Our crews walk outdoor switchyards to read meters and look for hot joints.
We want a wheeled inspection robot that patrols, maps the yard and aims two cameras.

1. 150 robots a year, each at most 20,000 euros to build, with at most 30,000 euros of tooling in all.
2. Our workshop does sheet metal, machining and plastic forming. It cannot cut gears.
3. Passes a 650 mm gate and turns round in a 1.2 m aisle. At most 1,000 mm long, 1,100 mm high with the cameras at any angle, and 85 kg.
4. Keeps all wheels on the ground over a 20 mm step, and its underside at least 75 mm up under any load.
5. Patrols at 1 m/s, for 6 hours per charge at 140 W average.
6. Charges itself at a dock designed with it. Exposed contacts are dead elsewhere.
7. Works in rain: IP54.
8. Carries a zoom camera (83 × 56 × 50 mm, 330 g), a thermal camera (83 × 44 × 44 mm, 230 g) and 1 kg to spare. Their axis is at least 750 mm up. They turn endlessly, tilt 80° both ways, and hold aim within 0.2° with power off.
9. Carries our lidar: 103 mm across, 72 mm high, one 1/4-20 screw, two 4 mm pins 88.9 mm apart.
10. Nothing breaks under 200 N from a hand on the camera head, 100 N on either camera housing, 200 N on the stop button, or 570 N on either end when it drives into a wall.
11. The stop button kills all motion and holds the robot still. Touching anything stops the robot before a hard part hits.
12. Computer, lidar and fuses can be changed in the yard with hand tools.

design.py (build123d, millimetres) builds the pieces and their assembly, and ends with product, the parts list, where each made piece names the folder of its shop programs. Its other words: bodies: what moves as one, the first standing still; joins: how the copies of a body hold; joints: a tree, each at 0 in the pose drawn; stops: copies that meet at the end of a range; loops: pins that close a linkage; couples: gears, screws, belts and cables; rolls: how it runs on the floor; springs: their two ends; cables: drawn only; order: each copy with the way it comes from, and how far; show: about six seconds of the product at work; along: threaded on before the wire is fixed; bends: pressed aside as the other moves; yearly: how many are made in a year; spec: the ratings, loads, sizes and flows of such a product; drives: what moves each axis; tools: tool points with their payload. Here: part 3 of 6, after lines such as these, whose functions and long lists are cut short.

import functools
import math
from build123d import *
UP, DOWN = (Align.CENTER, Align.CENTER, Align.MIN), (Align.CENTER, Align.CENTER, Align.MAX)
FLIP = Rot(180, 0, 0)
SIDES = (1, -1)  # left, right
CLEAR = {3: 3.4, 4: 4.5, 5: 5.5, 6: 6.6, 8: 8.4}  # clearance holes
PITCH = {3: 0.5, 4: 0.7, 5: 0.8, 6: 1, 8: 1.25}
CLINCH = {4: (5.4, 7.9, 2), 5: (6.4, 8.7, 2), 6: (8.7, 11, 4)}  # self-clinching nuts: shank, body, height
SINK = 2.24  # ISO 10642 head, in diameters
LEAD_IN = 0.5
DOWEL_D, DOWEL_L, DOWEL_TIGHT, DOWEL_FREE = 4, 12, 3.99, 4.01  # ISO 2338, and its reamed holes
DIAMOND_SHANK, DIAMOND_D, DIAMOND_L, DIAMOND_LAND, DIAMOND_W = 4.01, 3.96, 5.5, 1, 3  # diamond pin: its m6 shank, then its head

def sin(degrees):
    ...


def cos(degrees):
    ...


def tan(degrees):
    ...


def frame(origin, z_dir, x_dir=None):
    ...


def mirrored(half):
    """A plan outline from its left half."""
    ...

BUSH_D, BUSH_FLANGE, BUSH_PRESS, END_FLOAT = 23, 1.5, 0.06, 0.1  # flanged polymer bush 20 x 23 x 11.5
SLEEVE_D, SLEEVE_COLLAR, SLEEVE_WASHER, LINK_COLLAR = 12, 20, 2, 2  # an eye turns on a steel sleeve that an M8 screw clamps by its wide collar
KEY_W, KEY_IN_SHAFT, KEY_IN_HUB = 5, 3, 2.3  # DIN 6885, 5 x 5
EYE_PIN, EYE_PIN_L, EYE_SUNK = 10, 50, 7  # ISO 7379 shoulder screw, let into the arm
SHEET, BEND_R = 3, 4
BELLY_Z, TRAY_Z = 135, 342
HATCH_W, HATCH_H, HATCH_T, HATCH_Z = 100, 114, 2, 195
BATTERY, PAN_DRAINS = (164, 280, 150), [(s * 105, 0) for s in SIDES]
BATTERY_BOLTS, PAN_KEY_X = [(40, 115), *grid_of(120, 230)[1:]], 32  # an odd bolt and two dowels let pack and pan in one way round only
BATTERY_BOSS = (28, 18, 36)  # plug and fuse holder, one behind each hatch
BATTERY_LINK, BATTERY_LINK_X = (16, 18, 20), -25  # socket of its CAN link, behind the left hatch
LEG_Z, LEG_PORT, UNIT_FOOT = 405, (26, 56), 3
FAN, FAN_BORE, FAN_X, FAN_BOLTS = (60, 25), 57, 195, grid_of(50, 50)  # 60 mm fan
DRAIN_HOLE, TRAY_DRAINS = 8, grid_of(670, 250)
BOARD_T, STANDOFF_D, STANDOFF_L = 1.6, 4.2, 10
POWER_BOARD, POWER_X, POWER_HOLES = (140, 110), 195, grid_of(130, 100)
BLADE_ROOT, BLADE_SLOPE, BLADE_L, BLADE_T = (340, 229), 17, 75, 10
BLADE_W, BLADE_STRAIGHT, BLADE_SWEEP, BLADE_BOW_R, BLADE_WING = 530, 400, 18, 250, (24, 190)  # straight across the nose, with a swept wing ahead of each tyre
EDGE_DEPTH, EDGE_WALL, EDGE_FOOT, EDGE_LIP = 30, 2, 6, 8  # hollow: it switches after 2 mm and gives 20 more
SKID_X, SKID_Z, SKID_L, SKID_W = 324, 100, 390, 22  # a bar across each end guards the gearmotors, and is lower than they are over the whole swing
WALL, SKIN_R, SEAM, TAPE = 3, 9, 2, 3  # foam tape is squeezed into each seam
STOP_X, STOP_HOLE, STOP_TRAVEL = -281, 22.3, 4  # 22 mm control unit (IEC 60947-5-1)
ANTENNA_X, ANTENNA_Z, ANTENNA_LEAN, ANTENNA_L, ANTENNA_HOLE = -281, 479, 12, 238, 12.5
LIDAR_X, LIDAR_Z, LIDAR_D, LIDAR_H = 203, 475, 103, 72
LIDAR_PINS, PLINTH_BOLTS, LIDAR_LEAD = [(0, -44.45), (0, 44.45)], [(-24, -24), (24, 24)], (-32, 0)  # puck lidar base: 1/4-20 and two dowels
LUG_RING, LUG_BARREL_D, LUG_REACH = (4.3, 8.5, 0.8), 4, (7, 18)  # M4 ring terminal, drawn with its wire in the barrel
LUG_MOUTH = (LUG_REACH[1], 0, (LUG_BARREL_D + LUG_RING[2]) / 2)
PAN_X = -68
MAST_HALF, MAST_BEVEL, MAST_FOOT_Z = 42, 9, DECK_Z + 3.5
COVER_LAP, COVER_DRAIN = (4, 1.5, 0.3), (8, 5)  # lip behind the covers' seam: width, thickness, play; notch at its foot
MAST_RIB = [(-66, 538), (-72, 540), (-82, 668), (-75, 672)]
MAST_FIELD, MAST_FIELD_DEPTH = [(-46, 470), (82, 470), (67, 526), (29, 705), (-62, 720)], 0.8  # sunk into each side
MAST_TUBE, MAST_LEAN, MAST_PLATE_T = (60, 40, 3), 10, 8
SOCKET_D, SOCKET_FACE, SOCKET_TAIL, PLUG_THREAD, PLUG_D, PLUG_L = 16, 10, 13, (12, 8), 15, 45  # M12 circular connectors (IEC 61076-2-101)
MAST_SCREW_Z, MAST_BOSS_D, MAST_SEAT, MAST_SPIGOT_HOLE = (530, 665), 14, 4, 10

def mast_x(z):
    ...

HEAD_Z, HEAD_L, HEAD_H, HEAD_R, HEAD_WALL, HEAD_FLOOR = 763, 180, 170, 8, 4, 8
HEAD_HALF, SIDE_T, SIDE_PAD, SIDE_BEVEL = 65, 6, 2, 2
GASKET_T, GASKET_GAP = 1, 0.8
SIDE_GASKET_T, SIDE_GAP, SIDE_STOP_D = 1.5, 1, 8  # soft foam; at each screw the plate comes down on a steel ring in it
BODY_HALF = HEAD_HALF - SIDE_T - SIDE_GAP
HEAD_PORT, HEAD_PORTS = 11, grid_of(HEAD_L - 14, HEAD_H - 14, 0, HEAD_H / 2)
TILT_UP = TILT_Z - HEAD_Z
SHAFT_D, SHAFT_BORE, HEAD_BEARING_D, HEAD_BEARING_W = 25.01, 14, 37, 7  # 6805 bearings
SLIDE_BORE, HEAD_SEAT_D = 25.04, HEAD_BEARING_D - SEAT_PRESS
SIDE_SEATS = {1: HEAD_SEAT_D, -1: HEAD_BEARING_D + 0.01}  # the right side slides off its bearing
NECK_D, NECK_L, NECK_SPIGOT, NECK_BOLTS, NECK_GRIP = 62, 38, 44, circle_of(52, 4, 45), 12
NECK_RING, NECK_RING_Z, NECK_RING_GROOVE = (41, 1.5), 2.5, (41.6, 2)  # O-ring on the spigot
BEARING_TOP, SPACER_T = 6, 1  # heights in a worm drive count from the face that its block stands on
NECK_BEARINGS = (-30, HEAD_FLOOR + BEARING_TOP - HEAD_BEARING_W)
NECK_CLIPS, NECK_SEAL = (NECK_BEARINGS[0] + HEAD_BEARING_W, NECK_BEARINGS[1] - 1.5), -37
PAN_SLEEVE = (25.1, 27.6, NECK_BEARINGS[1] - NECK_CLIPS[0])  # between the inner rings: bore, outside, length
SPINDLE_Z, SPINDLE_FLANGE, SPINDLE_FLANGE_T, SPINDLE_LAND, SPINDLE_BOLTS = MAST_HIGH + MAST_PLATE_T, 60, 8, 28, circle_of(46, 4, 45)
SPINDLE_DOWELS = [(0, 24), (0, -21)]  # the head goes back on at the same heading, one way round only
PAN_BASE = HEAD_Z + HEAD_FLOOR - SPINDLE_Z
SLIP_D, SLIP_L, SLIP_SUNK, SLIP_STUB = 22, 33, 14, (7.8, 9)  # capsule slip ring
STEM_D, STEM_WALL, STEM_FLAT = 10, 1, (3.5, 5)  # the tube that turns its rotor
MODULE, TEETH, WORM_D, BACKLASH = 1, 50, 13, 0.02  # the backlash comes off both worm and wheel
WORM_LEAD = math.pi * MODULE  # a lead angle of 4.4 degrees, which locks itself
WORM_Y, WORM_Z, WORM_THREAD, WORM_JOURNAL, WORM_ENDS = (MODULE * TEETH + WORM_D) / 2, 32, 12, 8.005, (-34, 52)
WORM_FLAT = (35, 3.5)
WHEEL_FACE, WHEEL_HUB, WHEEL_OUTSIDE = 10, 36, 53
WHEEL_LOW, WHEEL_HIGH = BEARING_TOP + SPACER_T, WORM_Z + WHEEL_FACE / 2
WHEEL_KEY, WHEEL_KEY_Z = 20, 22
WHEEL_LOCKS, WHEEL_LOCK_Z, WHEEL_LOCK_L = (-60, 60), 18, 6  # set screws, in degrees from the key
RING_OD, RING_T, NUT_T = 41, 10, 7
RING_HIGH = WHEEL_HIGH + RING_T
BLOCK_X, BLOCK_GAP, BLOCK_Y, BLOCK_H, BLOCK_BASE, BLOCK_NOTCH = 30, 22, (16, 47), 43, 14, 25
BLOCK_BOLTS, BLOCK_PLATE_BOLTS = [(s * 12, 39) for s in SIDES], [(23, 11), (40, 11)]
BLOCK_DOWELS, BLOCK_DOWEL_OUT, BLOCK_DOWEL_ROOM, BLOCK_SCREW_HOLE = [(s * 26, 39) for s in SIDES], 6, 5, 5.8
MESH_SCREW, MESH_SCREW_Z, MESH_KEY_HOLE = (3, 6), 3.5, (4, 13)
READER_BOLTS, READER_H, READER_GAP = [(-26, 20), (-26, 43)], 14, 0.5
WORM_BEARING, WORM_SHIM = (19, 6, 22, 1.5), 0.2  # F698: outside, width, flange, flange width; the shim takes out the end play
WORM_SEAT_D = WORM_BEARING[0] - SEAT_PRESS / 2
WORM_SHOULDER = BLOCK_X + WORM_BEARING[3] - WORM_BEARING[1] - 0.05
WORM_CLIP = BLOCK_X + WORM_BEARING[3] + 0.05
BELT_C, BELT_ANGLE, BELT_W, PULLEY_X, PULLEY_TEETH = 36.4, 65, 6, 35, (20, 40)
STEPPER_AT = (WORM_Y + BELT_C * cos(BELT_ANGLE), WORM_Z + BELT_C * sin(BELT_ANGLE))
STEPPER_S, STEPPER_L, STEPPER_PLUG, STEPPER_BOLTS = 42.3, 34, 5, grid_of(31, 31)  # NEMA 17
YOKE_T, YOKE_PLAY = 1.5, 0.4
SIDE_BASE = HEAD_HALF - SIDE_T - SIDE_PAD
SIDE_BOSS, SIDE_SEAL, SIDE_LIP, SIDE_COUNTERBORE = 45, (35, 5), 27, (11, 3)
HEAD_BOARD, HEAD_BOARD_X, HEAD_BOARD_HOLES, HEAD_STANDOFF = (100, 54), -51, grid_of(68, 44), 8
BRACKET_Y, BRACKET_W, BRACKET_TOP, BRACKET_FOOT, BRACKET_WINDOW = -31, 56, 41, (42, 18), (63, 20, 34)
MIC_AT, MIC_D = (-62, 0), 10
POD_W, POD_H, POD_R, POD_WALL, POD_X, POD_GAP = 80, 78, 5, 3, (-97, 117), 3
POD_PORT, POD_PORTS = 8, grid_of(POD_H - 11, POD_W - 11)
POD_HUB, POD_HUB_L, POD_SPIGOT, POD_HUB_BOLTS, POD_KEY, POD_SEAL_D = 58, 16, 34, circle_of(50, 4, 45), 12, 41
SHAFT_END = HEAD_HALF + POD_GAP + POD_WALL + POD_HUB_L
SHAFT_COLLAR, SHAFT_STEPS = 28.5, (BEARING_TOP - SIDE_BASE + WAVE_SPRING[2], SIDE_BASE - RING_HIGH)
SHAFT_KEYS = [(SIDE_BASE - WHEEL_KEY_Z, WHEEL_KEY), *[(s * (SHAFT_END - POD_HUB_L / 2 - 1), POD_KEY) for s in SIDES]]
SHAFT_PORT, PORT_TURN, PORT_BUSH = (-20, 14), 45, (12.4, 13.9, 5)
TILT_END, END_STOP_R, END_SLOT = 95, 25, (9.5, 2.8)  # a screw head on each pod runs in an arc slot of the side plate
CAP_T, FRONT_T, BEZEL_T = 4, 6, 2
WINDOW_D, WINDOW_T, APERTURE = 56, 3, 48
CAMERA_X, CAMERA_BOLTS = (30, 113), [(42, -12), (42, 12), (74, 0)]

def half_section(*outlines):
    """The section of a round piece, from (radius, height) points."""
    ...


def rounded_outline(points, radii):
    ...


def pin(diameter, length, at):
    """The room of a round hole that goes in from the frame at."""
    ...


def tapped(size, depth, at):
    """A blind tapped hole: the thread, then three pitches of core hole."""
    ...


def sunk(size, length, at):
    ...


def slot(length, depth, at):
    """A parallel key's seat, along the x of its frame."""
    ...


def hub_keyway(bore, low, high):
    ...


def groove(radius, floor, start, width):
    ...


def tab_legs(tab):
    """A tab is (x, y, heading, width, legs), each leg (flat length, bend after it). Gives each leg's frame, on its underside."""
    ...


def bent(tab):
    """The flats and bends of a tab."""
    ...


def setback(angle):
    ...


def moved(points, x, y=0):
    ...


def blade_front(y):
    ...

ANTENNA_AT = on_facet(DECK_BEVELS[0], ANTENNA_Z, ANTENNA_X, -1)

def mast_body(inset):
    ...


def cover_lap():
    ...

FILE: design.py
def mast_cover(side):
    bosses = [frame((mast_x(z), side * MAST_TUBE[1] / 2, z), (0, -side, 0)) for z in MAST_SCREW_Z]
    with BuildPart() as cover:
        add(mast_body(0))
        with BuildSketch(Plane.XZ):
            Polygon(*MAST_RIB[::-1], align=None)
        extrude(amount=MAST_HALF - 2 * MAST_BEVEL, both=True)
        add(mast_body(WALL), mode=Mode.SUBTRACT)
        with BuildSketch(Plane.XZ.offset(-side * MAST_HALF)):
            add(rounded_outline(MAST_FIELD, (0, 0, 60, 8, 8)))
        extrude(amount=MAST_FIELD_DEPTH, both=True, mode=Mode.SUBTRACT)
        split(bisect_by=Plane((0, side * 0.15, 0), z_dir=(0, side, 0)))
        if side > 0:
            add(cover_lap())
        split(bisect_by=Plane.XY.offset(MAST_FOOT_Z))
        with Locations((0, 0, MAST_FOOT_Z)):
            Box(300, *COVER_DRAIN, align=UP, mode=Mode.SUBTRACT)  # what gets in round the neck runs out over the boot
        add(pin(NECK_D + 2, 50, Pos(PAN_X, 0, HEAD_Z)), mode=Mode.SUBTRACT)
        add([pin(MAST_BOSS_D, MAST_HALF - 1 - MAST_TUBE[1] / 2, at) for at in bosses])
        if side > 0:
            add([pin(MAST_SPIGOT_HOLE - 0.6, MAST_TUBE[1], at * FLIP) for at in bosses])
            add([pin(CLEAR[4], 70, at * Pos(0, 0, MAST_TUBE[1])) + pin(8.5, 30, at * Pos(0, 0, -MAST_SEAT)) for at in bosses], mode=Mode.SUBTRACT)
        else:
            add([pin(5, 10, at) for at in bosses], mode=Mode.SUBTRACT)  # for heat-set inserts
    return cover.part


def make_mast_cover_left():
    return mast_cover(1)


def make_mast_cover_right():
    return mast_cover(-1)


# ---- Head pieces
SPINDLE_SHOULDER, SPINDLE_TOP = HEAD_Z + NECK_BEARINGS[0] - SPINDLE_Z, PAN_BASE + RING_HIGH + NUT_T + 1
SPINDLE_THREAD = PAN_BASE + RING_HIGH - 2  # M25 x 1.5 for a KM5 lock nut
SPINDLE_OUT = [(SPINDLE_FLANGE / 2 - LEAD_IN, 0), (SPINDLE_FLANGE / 2, LEAD_IN), (SPINDLE_FLANGE / 2, SPINDLE_FLANGE_T), (SPINDLE_LAND / 2, SPINDLE_FLANGE_T), (SPINDLE_LAND / 2, SPINDLE_SHOULDER - 0.8),
               (SPINDLE_LAND / 2 - 0.3, SPINDLE_SHOULDER), (SHAFT_D / 2, SPINDLE_SHOULDER), (SHAFT_D / 2, SPINDLE_TOP - 1), (SHAFT_D / 2 - 1, SPINDLE_TOP)]
SPINDLE_IN = [(SLIP_D / 2 + 0.05 + LEAD_IN, 0), (SLIP_D / 2 + 0.05, LEAD_IN), (SLIP_D / 2 + 0.05, SLIP_SUNK), (SHAFT_BORE / 2, SLIP_SUNK), (SHAFT_BORE / 2, SPINDLE_TOP)]
SLIP_LOCK = frame((-SPINDLE_FLANGE / 2, 0, SPINDLE_FLANGE_T / 2), (-1, 0, 0))


def key_seat(z):
    return frame((SHAFT_D / 2 - KEY_IN_SHAFT, 0, z), (1, 0, 0), (0, 0, 1))


def make_pan_spindle():
    with BuildPart() as spindle:
        revolve(half_section(SPINDLE_OUT, SPINDLE_IN[::-1]), Axis.Z)
        add([slot(WHEEL_KEY, KEY_W, key_seat(PAN_BASE + WHEEL_KEY_Z)), pin(4, SPINDLE_FLANGE / 2 - 5, SLIP_LOCK)], mode=Mode.SUBTRACT)
        add([pin(5, SPINDLE_FLANGE_T, Pos(*p) * FLIP) for p in SPINDLE_BOLTS] + [pin(DOWEL_FREE, SPINDLE_FLANGE_T, Pos(*p) * FLIP) for p in SPINDLE_DOWELS], mode=Mode.SUBTRACT)
    return spindle.part


def make_pan_sleeve():
    """Leads the lock nut's force from inner ring to inner ring, past the balls."""
    return make_ring(*PAN_SLEEVE)


NECK_TOP, NECK_GROOVE = HEAD_FLOOR + BEARING_TOP + 0.5, (39, 1.6)  # DIN 472 groove
NECK_OUT = [(NECK_D / 2 - LEAD_IN, -NECK_L), (NECK_D / 2, LEAD_IN - NECK_L), (NECK_D / 2, -LEAD_IN), (NECK_D / 2 - LEAD_IN, 0), (NECK_SPIGOT / 2 - 0.03, 0),
            (NECK_SPIGOT / 2 - 0.03, NECK_TOP - LEAD_IN), (NECK_SPIGOT / 2 - 0.03 - LEAD_IN, NECK_TOP)]
NECK_IN = [(HEAD_SEAT_D / 2 + LEAD_IN, -NECK_L), (HEAD_SEAT_D / 2, LEAD_IN - NECK_L), (HEAD_SEAT_D / 2, NECK_TOP - LEAD_IN), (HEAD_SEAT_D / 2 + LEAD_IN, NECK_TOP)]
NECK_GROOVES, NECK_COUNTERBORE = (NECK_CLIPS[0], NECK_CLIPS[1] - 0.1), 7.5


def make_neck():
    with BuildPart() as neck:
        revolve(half_section(NECK_OUT, NECK_IN[::-1]), Axis.Z)
        add([pin(NECK_GROOVE[0], NECK_GROOVE[1], Pos(0, 0, z) * FLIP) for z in NECK_GROOVES], mode=Mode.SUBTRACT)
        revolve(half_section(groove(NECK_SPIGOT / 2, NECK_RING_GROOVE[0] / 2, NECK_RING_Z - NECK_RING_GROOVE[1] / 2, NECK_RING_GROOVE[1])), Axis.Z, mode=Mode.SUBTRACT)
        with Locations(*[Pos(*p, -NECK_L) * FLIP for p in NECK_BOLTS]):
            CounterBoreHole(CLEAR[4] / 2, NECK_COUNTERBORE / 2, NECK_L - NECK_GRIP, NECK_L)
    return neck.part


def box_room(width, height, centre, ports, port):
    """The hollow of an extruded box, with a screw boss in each corner."""
    with BuildSketch() as room:
        with Locations(centre):
            Rectangle(width, height)
        for x, y in ports:
            with Locations((x + math.copysign(port / 2, x - centre[0]), y + math.copysign(port / 2, y - centre[1]))):
                RectangleRounded(2 * port, 2 * port, port / 2, mode=Mode.SUBTRACT)
        fillet([v for v in room.vertices() if min(abs(abs(v.X - centre[0]) - width / 2), abs(abs(v.Y - centre[1]) - height / 2)) < 1e-6], 1.5)
    return room.sketch


def head_outline():
    with BuildSketch() as outline:
        with Locations((0, HEAD_H / 2)):
            RectangleRounded(HEAD_L, HEAD_H, HEAD_R)
    return outline.sketch


def head_section():
    room = box_room(HEAD_L - 2 * HEAD_WALL, HEAD_H - HEAD_WALL - HEAD_FLOOR, (0, (HEAD_H - HEAD_WALL + HEAD_FLOOR) / 2), HEAD_PORTS, HEAD_PORT)
    with BuildSketch() as section:
        add(head_outline())
        add(room, mode=Mode.SUBTRACT)
    return section.sketch


PAN_DRIVE = Pos(0, 0, HEAD_FLOOR) * Rot(0, 0, -90)  # in the head: worm in front of the spindle
TILT_DRIVE = frame((0, SIDE_BASE, TILT_UP), (0, -1, 0), (0, 0, 1))  # worm behind the tilt shaft
FLOOR_BOLTS, FLOOR_DOWELS = [[tuple((PAN_DRIVE * Pos(*p)).position)[:2] for p in points] for points in (BLOCK_BOLTS, BLOCK_DOWELS)]
DOWEL_SEAT = BLOCK_DOWEL_OUT + 1
BRACKET = frame((HEAD_BOARD_X, BRACKET_Y, TILT_UP), (0, -1, 0), (0, 0, -1))
BRACKET_TAB = (TILT_UP - HEAD_FLOOR - setback(90) - 1, 0, 0, BRACKET_FOOT[0], [(1, 90), (BRACKET_FOOT[1], 0)])
BRACKET_NUTS = [tab_legs(BRACKET_TAB)[1] * Pos(11, s * 12, SHEET) for s in SIDES]
BRACKET_BOLTS = [tuple((BRACKET * at).position)[:2] for at in BRACKET_NUTS]
BODY_TAPS = [(4, 12, frame((x, s * BODY_HALF, z), (0, s, 0))) for s in SIDES for x, z in HEAD_PORTS]


def make_head_body():
    with BuildPart() as body:
        with BuildSketch(Plane.XZ):
            add(head_section())
        extrude(amount=BODY_HALF, both=True)
        add([pin(d, HEAD_FLOOR, Pos(*p) * FLIP) for d, p in [(MIC_D + 0.2, MIC_AT), *[(4, p) for p in NECK_BOLTS], *[(BLOCK_SCREW_HOLE, p) for p in FLOOR_BOLTS]]], mode=Mode.SUBTRACT)
        add([pin(CLEAR[4], HEAD_FLOOR, Pos(*p) * FLIP) for p in BRACKET_BOLTS] + [pin(DOWEL_TIGHT, HEAD_FLOOR, Pos(*p) * FLIP) for p in FLOOR_DOWELS], mode=Mode.SUBTRACT)
        add([tapped(*hole) for hole in BODY_TAPS], mode=Mode.SUBTRACT)
        with Locations(FLIP):
            CounterSinkHole(NECK_SPIGOT / 2, NECK_SPIGOT / 2 + LEAD_IN, HEAD_FLOOR, 90)
    return body.part


def make_board_bracket():
    """Holds the head board with its sockets toward the open right side; the side plate goes on last and carries no lead."""
    x, height, width = BRACKET_WINDOW
    with BuildPart() as bracket:
        with BuildSketch():
            add(rounded_outline(mirrored([(BRACKET_TAB[0], BRACKET_W / 2), (-BRACKET_TOP, BRACKET_W / 2)]), 4))
            with Locations((x, 0)):
                RectangleRounded(height, width, 6, mode=Mode.SUBTRACT)  # for the leads
            with Locations(*HEAD_BOARD_HOLES):
                Circle(STANDOFF_D / 2, mode=Mode.SUBTRACT)
        extrude(amount=SHEET)
        add(bent(BRACKET_TAB))
        add([pin(CLINCH[4][0], SHEET, at) for at in BRACKET_NUTS], mode=Mode.SUBTRACT)
    return bracket.part


def gasket(section, holes, size, thickness=GASKET_T):
    with BuildPart() as flat:
        with BuildSketch():
            add(section)
            with Locations(*holes):
                Circle(size / 2, mode=Mode.SUBTRACT)
        extrude(amount=thickness)
    return flat.part


def make_head_gasket():
    return gasket(head_section(), HEAD_PORTS, SIDE_STOP_D - 0.2, SIDE_GASKET_T)


def side_pad():
    """The spigot that enters the body."""
    inset = 2 * HEAD_WALL + 0.6
    return rounded_outline([(s * (HEAD_L - inset) / 2 - s * dx, z) for s, dx, z in (
        (1, 18, HEAD_FLOOR + 0.3), (1, 0, HEAD_FLOOR + 18), (1, 0, HEAD_H - HEAD_WALL - 18), (1, 18, HEAD_H - HEAD_WALL - 0.3),
        (-1, 18, HEAD_H - HEAD_WALL - 0.3), (-1, 0, HEAD_H - HEAD_WALL - 18), (-1, 0, HEAD_FLOOR + 18), (-1, 18, HEAD_FLOOR + 0.3))], 4)


SIDE_FACE, PAD_LEAD_IN = SIDE_T + SIDE_PAD, 0.3
SIDE_TOP, SIDE_STEP = SIDE_FACE + BEARING_TOP + 1.5, SIDE_FACE + BEARING_TOP - HEAD_BEARING_W
SIDE_BLOCK_BOLTS, SIDE_DOWELS = [[(-y, TILT_UP + x) for x, y in points] for points in (BLOCK_BOLTS, BLOCK_DOWELS)]
END_SLOT_HALF = TILT_END - math.degrees((END_SLOT[0] - 8.5) / 2 / END_STOP_R)  # the head of an M5 cap screw meets its ends


def end_slot(side):
    with BuildSketch() as arc:
        with BuildLine(mode=Mode.PRIVATE) as middle:
            CenterArc((0, TILT_UP), END_STOP_R, 90 - 90 * side - END_SLOT_HALF, 2 * END_SLOT_HALF)
        SlotArc(middle.wire(), END_SLOT[0])
    return arc.sketch


def head_side(side):
    with BuildPart() as plate:
        extrude(head_outline(), SIDE_T)
        chamfer(plate.edges().group_by(Axis.Z)[0], SIDE_BEVEL)
        extrude(side_pad(), SIDE_FACE)
        chamfer(plate.edges().group_by(Axis.Z)[-1], PAD_LEAD_IN)
        with Locations((0, TILT_UP)):
            Cylinder(SIDE_BOSS / 2, SIDE_TOP, align=UP)
        with Locations((0, TILT_UP, SIDE_TOP)):
            CounterSinkHole(SIDE_SEATS[side] / 2, SIDE_SEATS[side] / 2 + LEAD_IN, SIDE_TOP - SIDE_STEP, 90)
            CounterBoreHole(SIDE_LIP / 2, SIDE_SEAL[0] / 2, SIDE_TOP - SIDE_STEP + SIDE_SEAL[1] + 0.5)
        add([sunk(4, SIDE_T, Pos(*p) * FLIP) for p in HEAD_PORTS], mode=Mode.SUBTRACT)
        if side > 0:
            add([pin(BLOCK_SCREW_HOLE, SIDE_FACE, Pos(*p) * FLIP) + pin(*SIDE_COUNTERBORE, Pos(*p) * FLIP) for p in SIDE_BLOCK_BOLTS], mode=Mode.SUBTRACT)
            add([pin(DOWEL_TIGHT, SIDE_FACE, Pos(*p) * FLIP) for p in SIDE_DOWELS], mode=Mode.SUBTRACT)
            with Locations(Pos(0, TILT_UP) * FLIP):
                CounterSinkHole(SIDE_SEAL[0] / 2, SIDE_SEAL[0] / 2 + LEAD_IN, SIDE_STEP, 90)  # open behind the pod, for an anvil under the bearing's inner ring
        extrude(end_slot(side), END_SLOT[1], dir=(0, 0, 1), mode=Mode.SUBTRACT)
    return plate.part


def make_head_side_left():
    return head_side(1)


def make_head_side_right():
    return head_side(-1)


BLOCK_TAPS = [*[(3, 7, Pos(*p, BLOCK_H)) for p in READER_BOLTS], *[(4, 8, frame((BLOCK_X, *p), (1, 0, 0))) for p in BLOCK_PLATE_BOLTS]]
MESH_SCREW_AT = [frame((BLOCK_DOWELS[0][0], BLOCK_DOWELS[0][1] + s * (DOWEL_D / 2 + MESH_SCREW[1]), MESH_SCREW_Z), (0, s, 0)) for s in SIDES]
MESH_HOLE_AT = [frame((BLOCK_DOWELS[0][0], y, MESH_SCREW_Z), (0, s, 0)) for s, y in zip(SIDES, BLOCK_Y[::-1])]


def block_outline():
    (y0, y1), x = BLOCK_Y, BLOCK_GAP
    return rounded_outline([(-BLOCK_X, y0), (-x, y0), (-x, BLOCK_NOTCH), (x, BLOCK_NOTCH), (x, y0), (BLOCK_X, y0), (BLOCK_X, y1), (-BLOCK_X, y1)], (0, 0, 6.5, 6.5, 0, 0, 0, 0))

def make_worm_block():
    with BuildPart() as block:
        extrude(block_outline(), BLOCK_H)
        with Locations((0, WORM_Y, BLOCK_BASE)):
            Box(2 * BLOCK_GAP, 50, BLOCK_H, align=UP, mode=Mode.SUBTRACT)
        add(pin(WORM_SEAT_D, 2 * BLOCK_X, frame((BLOCK_X, WORM_Y, WORM_Z), (1, 0, 0))), mode=Mode.SUBTRACT)
        add([pin(5, BLOCK_BASE, Pos(*p) * FLIP) for p in BLOCK_BOLTS] + [tapped(*hole) for hole in BLOCK_TAPS], mode=Mode.SUBTRACT)
        add([pin(d, DOWEL_SEAT, Pos(*p) * FLIP) for d, p in zip((BLOCK_DOWEL_ROOM, DOWEL_FREE), BLOCK_DOWELS)], mode=Mode.SUBTRACT)
        add([pin(MESH_SCREW[0], BLOCK_Y[1] - BLOCK_Y[0], MESH_HOLE_AT[0]), pin(*MESH_KEY_HOLE, MESH_HOLE_AT[1])], mode=Mode.SUBTRACT)
    return block.part


def make_motor_plate():
    (y, z), half = STEPPER_AT, 21.5
    with BuildPart() as plate:
        with BuildSketch():
            add(rounded_outline([(BLOCK_Y[0], 4), (BLOCK_Y[1], 4), (y + half, z - half - 6), (y + half, z + half), (y - half, z + half), (BLOCK_Y[0], z - half)], 3))
            with Locations((WORM_Y, WORM_Z)):
                Circle(WORM_BEARING[2] / 2 + 0.5, mode=Mode.SUBTRACT)
            with Locations(*BLOCK_PLATE_BOLTS):
                Circle(CLEAR[4] / 2, mode=Mode.SUBTRACT)
            for points, width in ((moved(STEPPER_BOLTS, y, z), CLEAR[3]), ([STEPPER_AT], 22.3)):
                with Locations(*points):
                    SlotCenterToCenter(1.5, width, rotation=BELT_ANGLE, mode=Mode.SUBTRACT)  # slides to tighten the belt
        extrude(amount=SHEET)
    return plate.part


WORM_ROOT, WORM_TIP = WORM_D / 2 - 1.25 * MODULE, WORM_D / 2 + MODULE
WORM_GROOVE = WORM_LEAD / 2 + BACKLASH - 2.5 * MODULE * tan(20)  # its width at the root
WORM_OUT = [(WORM_JOURNAL / 2 - 0.4, WORM_ENDS[0]), (WORM_JOURNAL / 2, WORM_ENDS[0] + 0.4), (WORM_JOURNAL / 2, -WORM_SHOULDER), (WORM_ROOT - 0.15, -WORM_SHOULDER), (WORM_ROOT - 0.15, -WORM_THREAD - 2),
            (WORM_TIP, -WORM_THREAD), (WORM_TIP, WORM_THREAD), (WORM_ROOT - 0.15, WORM_THREAD + 2), (WORM_ROOT - 0.15, WORM_SHOULDER), (WORM_JOURNAL / 2, WORM_SHOULDER),
            (WORM_JOURNAL / 2, WORM_ENDS[1] - 0.4), (WORM_JOURNAL / 2 - 0.4, WORM_ENDS[1])]
WORM_CLIP_GROOVE, WORM_GROOVES = (7.6, 0.9), (WORM_CLIP - 0.05, -WORM_CLIP - WORM_SHIM - 0.85)  # DIN 471 groove


def make_worm():
    flank = (WORM_TIP + 0.2 - WORM_ROOT) * tan(20) + WORM_GROOVE / 2
    gap = half_section([(WORM_ROOT, -WORM_GROOVE / 2), (WORM_TIP + 0.2, -flank), (WORM_TIP + 0.2, flank), (WORM_ROOT, WORM_GROOVE / 2)])
    turn = Solid.sweep(gap.face(), Wire([Edge.make_helix(WORM_LEAD, WORM_LEAD, WORM_ROOT)]), is_frenet=True)
    with BuildPart() as worm:
        revolve(half_section([(0, WORM_ENDS[0])], WORM_OUT, [(0, WORM_ENDS[1])]), Axis.Z)
        for k in range(-5, 5):
            add(Pos(0, 0, k * WORM_LEAD) * turn, mode=Mode.SUBTRACT)
        for z in WORM_GROOVES:
            revolve(half_section(groove(WORM_D, WORM_CLIP_GROOVE[0] / 2, z, WORM_CLIP_GROOVE[1])), Axis.Z, mode=Mode.SUBTRACT)
        with Locations((WORM_FLAT[1], 0, WORM_FLAT[0])):
            Box(2, 8, 8, align=(Align.MIN, Align.CENTER, Align.MIN), mode=Mode.SUBTRACT)  # for the pulley's set screw
    return worm.part


def tooth_flank(height, side):
    """Points of a wheel's flank at this height from its middle, root first, as the worm's section there rolls them out."""
    pitch_r, hob_r, points = MODULE * TEETH / 2, WORM_TIP + 0.25 * MODULE, []
    deepest = math.sqrt(hob_r**2 - height**2)
    for k in range(6):
        y = deepest + (WORM_D / 2 - 1.6 * MODULE - deepest) * k / 5
        r, depth = math.hypot(y, height), y - WORM_D / 2
        along = side * (WORM_LEAD / 4 + BACKLASH / 2 - (r - WORM_D / 2) * tan(20)) + MODULE / 2 * math.atan2(height, y)
        touch = depth / (side * tan(20) * y / r + MODULE / 2 * height / r**2)
        for shift in (0, touch) if k == 0 else (touch,):
            radius, angle = math.hypot(shift, pitch_r - depth), math.atan2(shift, pitch_r - depth) + (along - shift) / pitch_r
            points.append((radius * math.cos(angle), radius * math.sin(angle)))
    return points


def tooth_gap():
    with BuildPart() as gap:
        for k in range(-4, 5):
            height = k * (WHEEL_FACE + 0.2) / 8
            left, right = [tooth_flank(height, s) for s in SIDES]
            with BuildSketch(Plane.XY.offset(WORM_Z + height)):
                with BuildLine():
                    Polyline(left[1], left[0], right[0], right[1])
                    Spline(*left[1:])
                    Spline(*right[1:])
                    Line(left[-1], right[-1])
                make_face()
        loft()
    return gap.part


WHEEL_OUT = [(WHEEL_HUB / 2 - LEAD_IN, WHEEL_LOW), (WHEEL_HUB / 2, WHEEL_LOW + LEAD_IN), (WHEEL_HUB / 2, WHEEL_HIGH - WHEEL_FACE), (WHEEL_OUTSIDE / 2, WHEEL_HIGH - WHEEL_FACE), (WHEEL_OUTSIDE / 2, WHEEL_HIGH)]
WHEEL_LOCK_AT = [Rot(0, 0, turn) * frame((WHEEL_HUB / 2, 0, WHEEL_LOCK_Z), (1, 0, 0)) for turn in WHEEL_LOCKS]


def slide_bore(low, high):
    return [(SLIDE_BORE / 2 + LEAD_IN, low), (SLIDE_BORE / 2, low + LEAD_IN), (SLIDE_BORE / 2, high - LEAD_IN), (SLIDE_BORE / 2 + LEAD_IN, high)]


def make_worm_wheel():
    """Throated, so that it meets its ground worm along a line: 176 MPa at 4.5 N m and 235 at 8 (DIN 3996). The pair is packed with gear grease."""
    gap = tooth_gap()
    with BuildPart() as wheel:
        with BuildSketch(Plane.XZ):
            Polygon(*WHEEL_OUT, *slide_bore(WHEEL_LOW, WHEEL_HIGH)[::-1], align=None)
            with Locations((WORM_Y, WORM_Z)):
                Circle(WORM_D / 2 - MODULE, mode=Mode.SUBTRACT)  # the throat
        revolve(axis=Axis.Z)
        with PolarLocations(0, TEETH, 180 / TEETH):
            add(gap, mode=Mode.SUBTRACT)
        add([hub_keyway(SHAFT_D, WHEEL_LOW, WHEEL_HIGH), *[pin(5, WHEEL_HUB / 4, at) for at in WHEEL_LOCK_AT]], mode=Mode.SUBTRACT)
    return wheel.part


def make_slip_ring_yoke():
    (x, y0), (_, y1) = READER_BOLTS
    with BuildPart() as yoke:
        with BuildSketch():
            add(rounded_outline([(x - 5, y1 + 5), (x - 5, y0 - 5), (0, -11), (11, 0), (x + 5, y0 + 11), (x + 5, y1 + 5)], 3))
            Circle(STEM_D / 2 + YOKE_PLAY, mode=Mode.SUBTRACT)
            with Locations((STEM_FLAT[0] + YOKE_PLAY, 0)):
                Rectangle(2, 8, align=(Align.MIN, Align.CENTER))
            with Locations(*READER_BOLTS):
                Circle(CLEAR[3] / 2, mode=Mode.SUBTRACT)
        extrude(amount=YOKE_T)
    return yoke.part


STEM_LOW = SLIP_SUNK + 1
STEM_L = PAN_BASE + BLOCK_H + READER_H + YOKE_T + 2 - STEM_LOW


def make_slip_ring_stem():
    with BuildPart() as stem:
        add(make_ring(STEM_D - 2 * STEM_WALL, STEM_D, STEM_L))
        with Locations((STEM_FLAT[0], 0, STEM_L)):
            Box(STEM_D, STEM_D, STEM_FLAT[1], align=(Align.MIN, Align.CENTER, Align.MAX), mode=Mode.SUBTRACT)  # for the yoke
    return stem.part


def make_wheel_spacer():
    return make_ring(25.3, 28.8, SPACER_T)


SHAFT_OUT = [(SHAFT_D / 2 - 1, -SHAFT_END), (SHAFT_D / 2, 2 - SHAFT_END), (SHAFT_D / 2, SHAFT_STEPS[0]), (SHAFT_COLLAR / 2, SHAFT_STEPS[0]), (SHAFT_COLLAR / 2, SHAFT_STEPS[1]),
             (SHAFT_D / 2, SHAFT_STEPS[1]), (SHAFT_D / 2, SHAFT_END - 2), (SHAFT_D / 2 - 1, SHAFT_END)]
SHAFT_PORT_AT = Rot(0, 0, PORT_TURN) * frame((0, -SHAFT_COLLAR / 2, SHAFT_PORT[0]), (0, -1, 0))


def make_tilt_shaft():
    with BuildPart() as shaft:
        revolve(half_section(SHAFT_OUT, [(SHAFT_BORE / 2, SHAFT_END), (SHAFT_BORE / 2, -SHAFT_END)]), Axis.Z)
        add([slot(length, KEY_W, key_seat(z)) for z, length in SHAFT_KEYS] + [pin(SHAFT_PORT[1], SHAFT_COLLAR / 2, SHAFT_PORT_AT)], mode=Mode.SUBTRACT)
    return shaft.part


def pod_outline():
    with BuildSketch() as outline:
        RectangleRounded(POD_H, POD_W, POD_R)
    return outline.sketch


def pod_section():
    room = box_room(POD_H - 2 * POD_WALL, POD_W - 2 * POD_WALL, (0, 0), POD_PORTS, POD_PORT)
    with BuildSketch() as section:
        add(pod_outline())
        add(room, mode=Mode.SUBTRACT)
    return section.sketch


POD_TAPS = [(3, 12, frame((x, *p), (s, 0, 0))) for x, s in zip(POD_X, (-1, 1)) for p in POD_PORTS]
POD_WALL_HOLES = [(POD_SPIGOT, (0, 0)), (CLEAR[5], (END_STOP_R, 0)), *[(CLEAR[4], p) for p in POD_HUB_BOLTS + CAMERA_BOLTS]]


def make_pod_tube():
    with BuildPart() as tube:
        with BuildSketch(Plane.YZ.offset(POD_X[0])):
            add(pod_section())
        extrude(amount=POD_X[1] - POD_X[0])
        add([pin(d, POD_WALL, Pos(*p, -POD_W / 2) * FLIP) for d, p in POD_WALL_HOLES] + [tapped(*hole) for hole in POD_TAPS], mode=Mode.SUBTRACT)
    return tube.part


POD_HUB_OUT = [(POD_SPIGOT / 2 - 0.05 - LEAD_IN, -POD_WALL), (POD_SPIGOT / 2 - 0.05, LEAD_IN - POD_WALL), (POD_SPIGOT / 2 - 0.05, 0), (POD_HUB / 2, 0), (POD_HUB / 2, POD_HUB_L - LEAD_IN), (POD_HUB / 2 - LEAD_IN, POD_HUB_L)]
POD_LOCK = frame((-POD_HUB / 2, 0, POD_HUB_L / 2), (-1, 0, 0))


def make_pod_hub():
    with BuildPart() as hub:
        revolve(half_section(POD_HUB_OUT, slide_bore(-POD_WALL, POD_HUB_L)[::-1]), Axis.Z)
        add([hub_keyway(SHAFT_D, -POD_WALL, POD_HUB_L), pin(5, POD_HUB / 2, POD_LOCK)] + [pin(4, POD_HUB_L, Pos(*p) * FLIP) for p in POD_HUB_BOLTS], mode=Mode.SUBTRACT)
        add(pin(5, POD_HUB_L, Pos(END_STOP_R, 0) * FLIP), mode=Mode.SUBTRACT)
    return hub.part


def pod_plate(thickness, aperture=0):
    with BuildPart() as plate:
        extrude(pod_outline(), thickness)
        with Locations(*POD_PORTS):
            Hole(CLEAR[3] / 2)
        if aperture:
            Hole(aperture / 2)
    return plate.part


def make_pod_cap():
    return pod_plate(CAP_T)


def make_pod_bezel():
    return pod_plate(BEZEL_T, APERTURE)


WINDOW_SEAT = (WINDOW_D + 0.4, WINDOW_T + GASKET_GAP)


def make_pod_front():
    with BuildPart() as front:
        add(pod_plate(FRONT_T, APERTURE))
        add(pin(*WINDOW_SEAT, Pos(0, 0, FRONT_T)), mode=Mode.SUBTRACT)
    return front.part


def make_pod_gasket():
    return gasket(pod_section(), POD_PORTS, 3.2)


def make_pod_seal():
    """Stretched on the shaft and stuck to the pod, over the hub and its keyway."""
    return make_ring(24.4, POD_SEAL_D, GASKET_T)


def make_window_gasket():
    return make_ring(APERTURE + 1, WINDOW_D, GASKET_T)


def board(size, holes):
    with BuildPart() as blank:
        with BuildSketch():
            Rectangle(*size)
            with Locations(*holes):
                Circle(1.6, mode=Mode.SUBTRACT)
        extrude(amount=BOARD_T)
    return blank.part


def make_power_board():
    return board(POWER_BOARD, POWER_HOLES)


def make_head_board():
    return board(HEAD_BOARD, HEAD_BOARD_HOLES)


# ---- Standard parts
def make_ring(bore, outside, width):
    with BuildPart() as ring:
        with BuildSketch():
            Circle(outside / 2)
            if bore:
                Circle(bore / 2, mode=Mode.SUBTRACT)
        extrude(amount=width)
    return ring.part


def screw(size, length, head, top, key):
    tip = 0.12 * size
    with BuildPart() as part:
        revolve(half_section([(0, -length), (size / 2 - tip, -length), (size / 2, tip - length)], head, [(0, top)]), Axis.Z)
        with BuildSketch(Plane.XY.offset(top)):
            RegularPolygon(key / 2, 6, major_radius=False)
        extrude(amount=-0.35 * size, mode=Mode.SUBTRACT)
    return part.part


@functools.cache
def make_cap_screw(size, length):
    r = {3: 5.5, 4: 7, 5: 8.5, 6: 10, 6.35: 9.5}[size] / 2
    return screw(size, length, [(size / 2, 0), (r, 0), (r, 0.9 * size), (r - 0.1 * size, size)], size, 0.8 * size)


@functools.cache
def make_button_screw(size, length):
    r, high = {3: 5.7, 4: 7.6, 5: 9.5, 6: 10.5}[size] / 2, 0.55 * size
    return screw(size, length, [(size / 2, 0), (r, 0), (r, 0.15 * high), (0.9 * r, 0.4 * high), (0.42 * r, high)], high, 0.6 * size)


@functools.cache
def make_sunk_screw(size, length):
    return screw(size, length, [(size / 2, (1 - SINK) * size / 2), (SINK * size / 2, 0)], 0, 0.6 * size)


@functools.cache
def make_washer_screw(size, length):
    """A button head on a captive washer."""
    high = 1.5 + 0.55 * size
    return screw(size, length, [(size / 2, 0), (6, 0), (6, 1.5), (0.95 * size, 1.5), (0.85 * size, 1.5 + 0.22 * size), (0.4 * size, high)], high, 0.6 * size)


def make_sleeve_screw(length):
    """An M8 cap screw on a captive washer."""
    return screw(8, length - SLEEVE_WASHER, [(4, 0), (8.5, 0), (8.5, SLEEVE_WASHER), (6.5, SLEEVE_WASHER), (6.5, SLEEVE_WASHER + 7.2), (5.7, SLEEVE_WASHER + 8)], SLEEVE_WASHER + 8, 6)


def make_tapping_screw():
    with BuildPart() as part:
        revolve(half_section([(0, -9.5), (0.3, -9.5), (1.45, -7.2), (1.45, 0), (2.75, 0), (2.75, 1.4), (1.8, 2.4), (0, 2.4)]), Axis.Z)
    return part.part


def make_set_screw(size, length):
    return screw(size, length, [(size / 2, 0)], 0, size / 2)


NYLON_TIP = (2, 1, 0.9)  # across, out of the screw, in it


def make_tipped_screw(size, length):
    with BuildPart() as part:
        with Locations((0, 0, NYLON_TIP[1])):
            Cylinder(size / 2, length - NYLON_TIP[1], align=UP)
        chamfer(part.edges().filter_by(GeomType.CIRCLE), 0.6 * PITCH[size])
        with Locations((0, 0, NYLON_TIP[1])):
            Cylinder(NYLON_TIP[0] / 2, NYLON_TIP[2], align=UP, mode=Mode.SUBTRACT)
        with BuildSketch(Plane.XY.offset(length)):
            RegularPolygon(size / 4, 6, major_radius=False)
        extrude(amount=-2.5, mode=Mode.SUBTRACT)
    return part.part


def make_nylon_tip():
    with BuildPart() as tip:
        Cylinder(NYLON_TIP[0] / 2, sum(NYLON_TIP[1:]), align=UP)
        chamfer(tip.edges().sort_by(Axis.Z)[0], 0.08 * NYLON_TIP[0])
    return tip.part


def make_shoulder_screw(length):
    return screw(8, 13, [(4, -2.8), (3.1, -2.8), (3.1, 0), (EYE_PIN / 2 - 0.3, 0), (EYE_PIN / 2, 0.3), (EYE_PIN / 2, length), (8, length), (8, length + 6.4), (7.4, length + 7)], length + 7, 5)


def make_clinch_nut(size):
    shank, outside, height = CLINCH[size]
    with BuildPart() as nut:
        revolve(half_section([(size / 2, -0.9), (shank / 2, -0.9), (shank / 2, 0), (outside / 2, 0), (outside / 2, height), (size / 2, height)]), Axis.Z)
    return nut.part


def make_insert(size, outside, length):
    with BuildPart() as insert:
        Cylinder(outside / 2, length, align=DOWN)
        Hole(size / 2)
    return insert.part


def make_hexagon(flats, height, bore):
    with BuildPart() as nut:
        with BuildSketch():
            RegularPolygon(flats / 2, 6, major_radius=False)
            Circle(bore / 2, mode=Mode.SUBTRACT)
        extrude(amount=height)
    return nut.part


def make_hex_post(size, length, flats, stud):
    with BuildPart() as post:
        Cylinder(0.59 * flats, length, align=UP)
        chamfer(post.edges().filter_by(GeomType.CIRCLE), 0.08 * flats)
        with BuildSketch():
            RegularPolygon(flats / 2, 6, major_radius=False, rotation=30)
        extrude(amount=length, mode=Mode.INTERSECT)
        add(pin(size, 2 * size, Pos(0, 0, length)), mode=Mode.SUBTRACT)
        Cylinder(size / 2 - 0.65 * PITCH[size], 1.5 * PITCH[size], align=DOWN)
        with Locations((0, 0, -1.5 * PITCH[size])):
            Cylinder(size / 2, stud - 1.5 * PITCH[size], align=DOWN)
        chamfer(post.edges().group_by(Axis.Z)[0], 0.6 * PITCH[size])
    return post.part


def make_shaft_circlip(groove_d, thickness, width, lug, hole, gap):
    inner, across = groove_d / 2, gap / 2 + hole
    down = math.sqrt((inner + lug - hole) ** 2 - across**2)
    with BuildPart() as clip:
        with BuildSketch() as flat:
            with Locations((0, 0.2 * width)):
                Circle(inner + 0.8 * width)
            with Locations(*[(s * across, -0.6 * inner) for s in SIDES]):
                Rectangle(2 * hole, inner + lug, align=(Align.CENTER, Align.MAX))
            Circle(inner + lug, mode=Mode.INTERSECT)
            Circle(inner, mode=Mode.SUBTRACT)
            Rectangle(gap, inner + 2 * lug, align=(Align.CENTER, Align.MAX), mode=Mode.SUBTRACT)
            fillet(flat.vertices(), 0.15 * width)
            with Locations(*[(s * across, -down) for s in SIDES]):
                Circle(hole / 2, mode=Mode.SUBTRACT)  # for the pliers
        extrude(amount=thickness)
    return clip.part


def make_bore_circlip(groove_d, thickness, width, lug, gap, hole=2.5):
    outer = groove_d / 2
    reach, across = outer - lug + hole, gap / 2 + hole
    turn = math.degrees(math.asin(across / reach))
    with BuildPart() as clip:
        with BuildSketch() as flat:
            Circle(outer + width)
            with Locations((0, -0.2 * width)):
                Circle(outer - 0.8 * width, mode=Mode.SUBTRACT)
            with Locations(*[Rot(0, 0, s * turn) * Pos(-s * gap / 4, -outer) for s in SIDES]):
                Rectangle(2 * hole + gap / 2, 2 * lug)
            Circle(outer, mode=Mode.INTERSECT)
            Rectangle(gap, groove_d, align=(Align.CENTER, Align.MAX), mode=Mode.SUBTRACT)
            fillet(flat.vertices(), 0.2 * width)
            with Locations(*[(s * across, -reach * cos(turn)) for s in SIDES]):
                Circle(hole / 2, mode=Mode.SUBTRACT)  # for the pliers
        extrude(amount=thickness)
    return clip.part


def make_seal(bore, outside, width):
    r, h = bore / 2, (outside - bore) / 2
    with BuildPart() as seal:
        revolve(half_section([(r + a * h, b * width) for a, b in ((0.93, 0), (1, 0.1), (1, 0.9), (0.93, 1), (0.72, 1), (0.72, 0.28), (0.4, 0.28), (0.4, 0.95), (0.22, 0.95), (0, 0.72), (0.2, 0.28), (0.2, 0))]), Axis.Z)
    return seal.part


def make_o_ring(bore, cord):
    with BuildPart() as ring:
        Torus((bore + cord) / 2, cord / 2)
    return ring.part


def make_flanged_bush(shaft, outside, length, flange, flange_t):
    bore, seat = shaft / 2 + 0.02, (outside + BUSH_PRESS) / 2
    with BuildPart() as bush:
        revolve(half_section([(bore, -length), (seat - 0.3, -length), (seat, 0.6 - length), (seat, 0), (flange / 2, 0), (flange / 2, flange_t),
                              (bore + LEAD_IN, flange_t), (bore, flange_t - LEAD_IN)]), Axis.Z)
    return bush.part


def make_worm_bearing_outer():
    outside, width, flange, lip = WORM_BEARING
    with BuildPart() as ring:
        revolve(half_section([(6.1, lip - width), (outside / 2, lip - width), (outside / 2, 0), (flange / 2, 0), (flange / 2, lip), (8.2, lip), (8.2, lip - 0.4), (6.1, lip - 0.4)]), Axis.Z)
    return ring.part


def make_dowel():
    return make_ring(0, DOWEL_D, DOWEL_L)


def make_diamond_pin():
    """The second pin of a pair. Its head is relieved along x, toward the round dowel, and takes up 0.1 either way in their distance."""
    with BuildPart() as diamond:
        Cylinder(DIAMOND_SHANK / 2, DOWEL_L - DIAMOND_L, align=UP)
        with BuildSketch(Plane.XY.offset(DOWEL_L - DIAMOND_L)):
            Circle(DIAMOND_D / 2)
            Polygon(*[(s * x, s * y) for s in SIDES for x, y in ((DIAMOND_LAND / 2, -DIAMOND_D / 2), (DIAMOND_W / 2, 0), (DIAMOND_LAND / 2, DIAMOND_D / 2))], align=None, mode=Mode.INTERSECT)
        extrude(amount=DIAMOND_L)
    return diamond.part


def make_key(length):
    with BuildPart() as key:
        with BuildSketch():
            SlotOverall(length, KEY_W)
        extrude(amount=KEY_W)
    return key.part


def make_grommet(hole, bore, flange):
    with BuildPart() as grommet:
        with Locations((0, 0, 1), (0, 0, -SHEET - 1)):
            Cylinder(flange / 2, 2)
        fillet(grommet.edges(), 0.8)
        Cylinder(hole / 2, SHEET, align=DOWN)
        Hole(bore / 2)
        fillet(grommet.edges().filter_by(GeomType.CIRCLE).filter_by(lambda e: abs(e.radius - bore / 2) < 0.01), 0.4)
    return grommet.part


def make_port_edging():
    with BuildPart() as edging:
        for z, grow, thickness in ((0, 2, 1), (-SHEET, 0, SHEET), (-SHEET - 1, 2, 1)):
            with BuildSketch(Plane.XY.offset(z)):
                RectangleRounded(LEG_PORT[0] + 2 * grow, LEG_PORT[1] + 2 * grow, 8 + grow)
                RectangleRounded(LEG_PORT[0] - 2, LEG_PORT[1] - 2, 7, mode=Mode.SUBTRACT)
            extrude(amount=thickness)
    return edging.part


def make_gland():
    with BuildPart() as gland:
        add(make_hexagon(15, 3.5, 7))
        revolve(half_section([(3.5, -8), (6, -8), (6, 5.5), (8.4, 5.5), (8.4, 16), (7.9, 18), (6, 22), (3.5, 22)]), Axis.Z)
    return gland.part


def make_split_gland():
    """Drawn as one piece, with its widest insert"""
    with BuildPart() as gland:
        add(make_hexagon(24, 5, 10))
        revolve(half_section([(5, -10), (10, -10), (10, 5), (12, 5), (12, 17), (10, 20), (5, 20)]), Axis.Z)
    return gland.part


def make_drain_valve():
    """A duckbill that lets water out and none in."""
    r = DRAIN_HOLE / 2
    with BuildPart() as valve:
        revolve(half_section([(r - 1.5, 0.6), (r + 2, 0.6), (r + 2, 0), (r, 0), (r, -SHEET), (r + 0.8, -SHEET), (r - 0.5, -SHEET - 3), (1, -SHEET - 9), (0.2, -SHEET - 9), (r - 1.5, -SHEET - 3)]), Axis.Z)
    return valve.part


def make_ring_lug():
    (bore, outside, thickness), (neck, end) = LUG_RING, LUG_REACH
    with BuildPart() as lug:
        with BuildSketch():
            Circle(outside / 2)
            Rectangle(end, LUG_BARREL_D - 1, align=(Align.MIN, Align.CENTER))
            Circle(bore / 2, mode=Mode.SUBTRACT)
        extrude(amount=thickness)
        add(pin(LUG_BARREL_D, end - neck, frame(LUG_MOUTH, (1, 0, 0))))
    return lug.part


def make_mast_socket():
    """Its contacts are left out"""
    (thread_d, thread_l), r = PLUG_THREAD, SOCKET_D / 2
    floor = SOCKET_FACE - thread_l - 1
    with BuildPart() as socket:
        revolve(half_section([(0, -SOCKET_TAIL), (r - 1, -SOCKET_TAIL), (r - 1, -3), (r + 2, -3), (r + 2, 0), (r, 0), (r, SOCKET_FACE), (thread_d / 2, SOCKET_FACE), (thread_d / 2, floor), (0, floor)]), Axis.Z)
    return socket.part


def make_mast_plug():
    """Drawn in one with its knurled coupling screw"""
    (thread_d, thread_l), r = PLUG_THREAD, PLUG_D / 2
    with BuildPart() as plug:
        revolve(half_section([(0, -thread_l), (thread_d / 2 - LEAD_IN, -thread_l), (thread_d / 2, LEAD_IN - thread_l), (thread_d / 2, 0), (r, 0), (r, 10), (r - 1.5, 11), (r - 1.5, PLUG_L - 14),
                              (r - 3.5, PLUG_L), (0, PLUG_L)]), Axis.Z)
    return plug.part


def make_lock_nut():
    with BuildPart() as nut:
        add(make_ring(25, 38, NUT_T))
        with PolarLocations(19, 4):
            Box(4, 5, 3 * NUT_T, mode=Mode.SUBTRACT)
    return nut.part


# ---- Bought units
def make_unit(size, bolts, fins=0):
    """A cased unit that stands on z = 0, with recessed feet for its screws."""
    with BuildPart() as unit:
        with BuildSketch():
            RectangleRounded(*size[:2], 4)
        extrude(amount=size[2])
        if fins:
            with Locations((0, 0, size[2])):
                with GridLocations(0, (size[1] - 16) / (fins - 1), 1, fins):
                    Box(size[0], 5, 14, mode=Mode.SUBTRACT)
        with Locations(*[(*p, size[2]) for p in bolts]):
            CounterBoreHole(CLEAR[4] / 2, 4.8, size[2] - UNIT_FOOT)
    return unit.part


def make_battery():
    with BuildPart() as battery:
        with BuildSketch():
            RectangleRounded(*BATTERY[:2], 4)
        extrude(amount=BATTERY[2])
        with Locations(*[(0, s * (BATTERY[1] + BATTERY_BOSS[1]) / 2, HATCH_Z - BELLY_Z - SHEET) for s in SIDES]):
            Box(*BATTERY_BOSS)
        with Locations((BATTERY_LINK_X, (BATTERY[1] + BATTERY_LINK[1]) / 2, HATCH_Z - BELLY_Z - SHEET)):
            Box(*BATTERY_LINK)
        add([pin(6, 15, Pos(*p) * FLIP) for p in BATTERY_BOLTS], mode=Mode.SUBTRACT)
    return battery.part


def make_fan():
    with BuildPart() as fan:
        with BuildSketch():
            RectangleRounded(FAN[0], FAN[0], 4)
            Circle(FAN_BORE / 2, mode=Mode.SUBTRACT)
            with Locations(*FAN_BOLTS):
                Circle(4.3 / 2, mode=Mode.SUBTRACT)
        extrude(amount=FAN[1])
        Cylinder(15.5, FAN[1], align=UP)
        with Locations((0, 0, FAN[1] / 2)):
            with PolarLocations(21.5, 7):
                Box(15, 1.2, 18, rotation=(40, 0, 0))
    return fan.part


def make_lidar():
    with BuildPart() as lidar:
        r = LIDAR_D / 2
        revolve(half_section([(0, 0), (r, 0), (r, 19), (r - 3, 19), (r - 3, 57), (r, 57), (r, LIDAR_H - 3), (r - 3, LIDAR_H), (0, LIDAR_H)]), Axis.Z)
        add([pin(6.35, 9, FLIP)] + [pin(4.05, 6, Pos(*p) * FLIP) for p in LIDAR_PINS], mode=Mode.SUBTRACT)
    return lidar.part


def make_lidar_window():
    with BuildPart() as window:
        revolve(half_section([(LIDAR_D / 2 - 3, 19), (LIDAR_D / 2 - 0.6, 19), (LIDAR_D / 2 - 0.6, 57), (LIDAR_D / 2 - 3, 57)]), Axis.Z)
    return window.part


WHIP_AT = frame((ANTENNA_AT * Pos(0, 0, 10)).position, (-sin(ANTENNA_LEAN), 0, cos(ANTENNA_LEAN)))
WHIP_TUBE = 115


def make_antenna_base():
    with BuildPart() as base:
        revolve(half_section([(0, -14), (6, -14), (6, 0), (13, 0), (12, 4), (0, 4)]), Axis.Z)
        with Locations((0, 0, 10)):
            Sphere(8)
        with Locations(ANTENNA_AT.inverse() * WHIP_AT):
            Cylinder(4.5, WHIP_TUBE, align=UP)
    return base.part


def make_antenna_whip():
    with BuildPart() as whip:
        revolve(half_section([(0, WHIP_TUBE), (2, WHIP_TUBE), (2, 155), (3.5, 158), (3.5, 176), (1.5, 180), (1.5, ANTENNA_L - 16), (2.6, ANTENNA_L - 14), (2.6, ANTENNA_L), (0, ANTENNA_L)]), Axis.Z)
    return whip.part


def make_stop_body():
    with BuildPart() as body:
        revolve(half_section([(0, -42), (10.5, -42), (10.5, -14), (11, -14), (11, 0), (14, 0), (13, 9), (7.1, 9), (7.1, 3), (8.1, 3), (8.1, -STOP_TRAVEL), (0, -STOP_TRAVEL)]), Axis.Z)
    return body.part


def make_stop_head():
    with BuildPart() as head:
        revolve(half_section([(0, 0), (8, 0), (8, 3), (7, 3), (7, 15), (14, 15), (15, 17), (15, 25), (12, 29), (0, 30)]), Axis.Z)
    return head.part


def make_button(diameter, length):
    """A round panel unit with a collar on z = 0."""
    with BuildPart() as unit:
        Cylinder(diameter / 2, length, align=DOWN)
        Cylinder(diameter / 2 + 1.5, 1.5, align=UP)
    return unit.part


def make_block(size):
    with BuildPart() as block:
        Box(*size, align=UP)
    return block.part


def edge_section():
    """Its lips grip a plate's edge. The end plugs are left out"""
    half = BLADE_T / 2
    with BuildSketch() as section:
        add(rounded_outline(mirrored([(EDGE_DEPTH, half + EDGE_WALL), (-EDGE_LIP, half + EDGE_WALL)]), (half + 1, 0, 0, half + 1)))
        add(rounded_outline(mirrored([(EDGE_DEPTH - EDGE_WALL, half), (EDGE_FOOT, half)]), half + 1 - EDGE_WALL), mode=Mode.SUBTRACT)
        Rectangle(EDGE_LIP, BLADE_T, align=(Align.MAX, Align.CENTER), mode=Mode.SUBTRACT)
    return section.sketch


def make_safety_edge():
    corners, section = mirrored([blade_front(BLADE_W / 2), blade_front(BLADE_STRAIGHT / 2)]), edge_section()
    with BuildPart() as edge:
        with BuildLine(Plane.XY.offset(BLADE_T / 2)):
            FilletPolyline(*corners, radius=BLADE_BOW_R)
        with BuildSketch(Plane((*corners[0], BLADE_T / 2), (cos(BLADE_SWEEP), sin(BLADE_SWEEP), 0), (sin(BLADE_SWEEP), -cos(BLADE_SWEEP), 0))):
            add(section)
        sweep()
    return edge.part


def make_guard_edge():
    section = edge_section()
    with BuildPart() as edge:
        with BuildSketch(Plane.XZ):
            with Locations((SKID_X, BLADE_T / 2)):
                add(section)
        extrude(amount=SKID_L / 2, both=True)
    return edge.part


def make_stepper():
    with BuildPart() as motor:
        Box(STEPPER_S, STEPPER_S, STEPPER_L, align=DOWN)
        chamfer(motor.edges().filter_by(Axis.Z), 4.5)
        Cylinder(11, 2, align=UP)
        with Locations((0, 0, -STEPPER_L)):
            Box(14, 6, STEPPER_PLUG, align=DOWN)  # keyed socket
        add([pin(5.1, 9, Pos(0, 0, 2))] + [pin(3, 4.5, Pos(*p)) for p in STEPPER_BOLTS], mode=Mode.SUBTRACT)
    return motor.part


def make_stepper_shaft():
    with BuildPart() as shaft:
        with Locations((0, 0, 24)):
            Cylinder(2.5, 30.9, align=DOWN)
        with Locations((2, 0, 24)):
            Box(2, 5, 19, align=(Align.MIN, Align.CENTER, Align.MAX), mode=Mode.SUBTRACT)
    return shaft.part


def pulley_r(teeth):
    return teeth / math.pi - 0.25  # GT2: over the teeth


PULLEY_BORES, PULLEY_HUB, PULLEY_LOCKS, PULLEY_LOCK_Z = (5, 8), (16, 18), ((3, 5), (4, 4)), 3.5  # one of each pulley's two set screws is drawn


def make_pulley(k):
    r, flange, bore = pulley_r(PULLEY_TEETH[k]), (8, 14)[k], PULLEY_BORES[k] / 2 + 0.02
    with BuildPart() as pulley:
        revolve(half_section([(bore, 0), (PULLEY_HUB[k] / 2, 0), (PULLEY_HUB[k] / 2, 7), (flange - 0.1, 7), (flange - 0.1, 8), (r, 8), (r, 15), (flange, 15), (flange, 16), (bore, 16)]), Axis.Z)
        with Locations((0, 0, 11.5)):
            with PolarLocations(r, PULLEY_TEETH[k]):
                Box(1.5, 1.1, 7, mode=Mode.SUBTRACT)
        add(pin(PULLEY_LOCKS[k][0], PULLEY_HUB[k] / 2, frame((PULLEY_HUB[k] / 2, 0, PULLEY_LOCK_Z), (1, 0, 0))), mode=Mode.SUBTRACT)
    return pulley.part
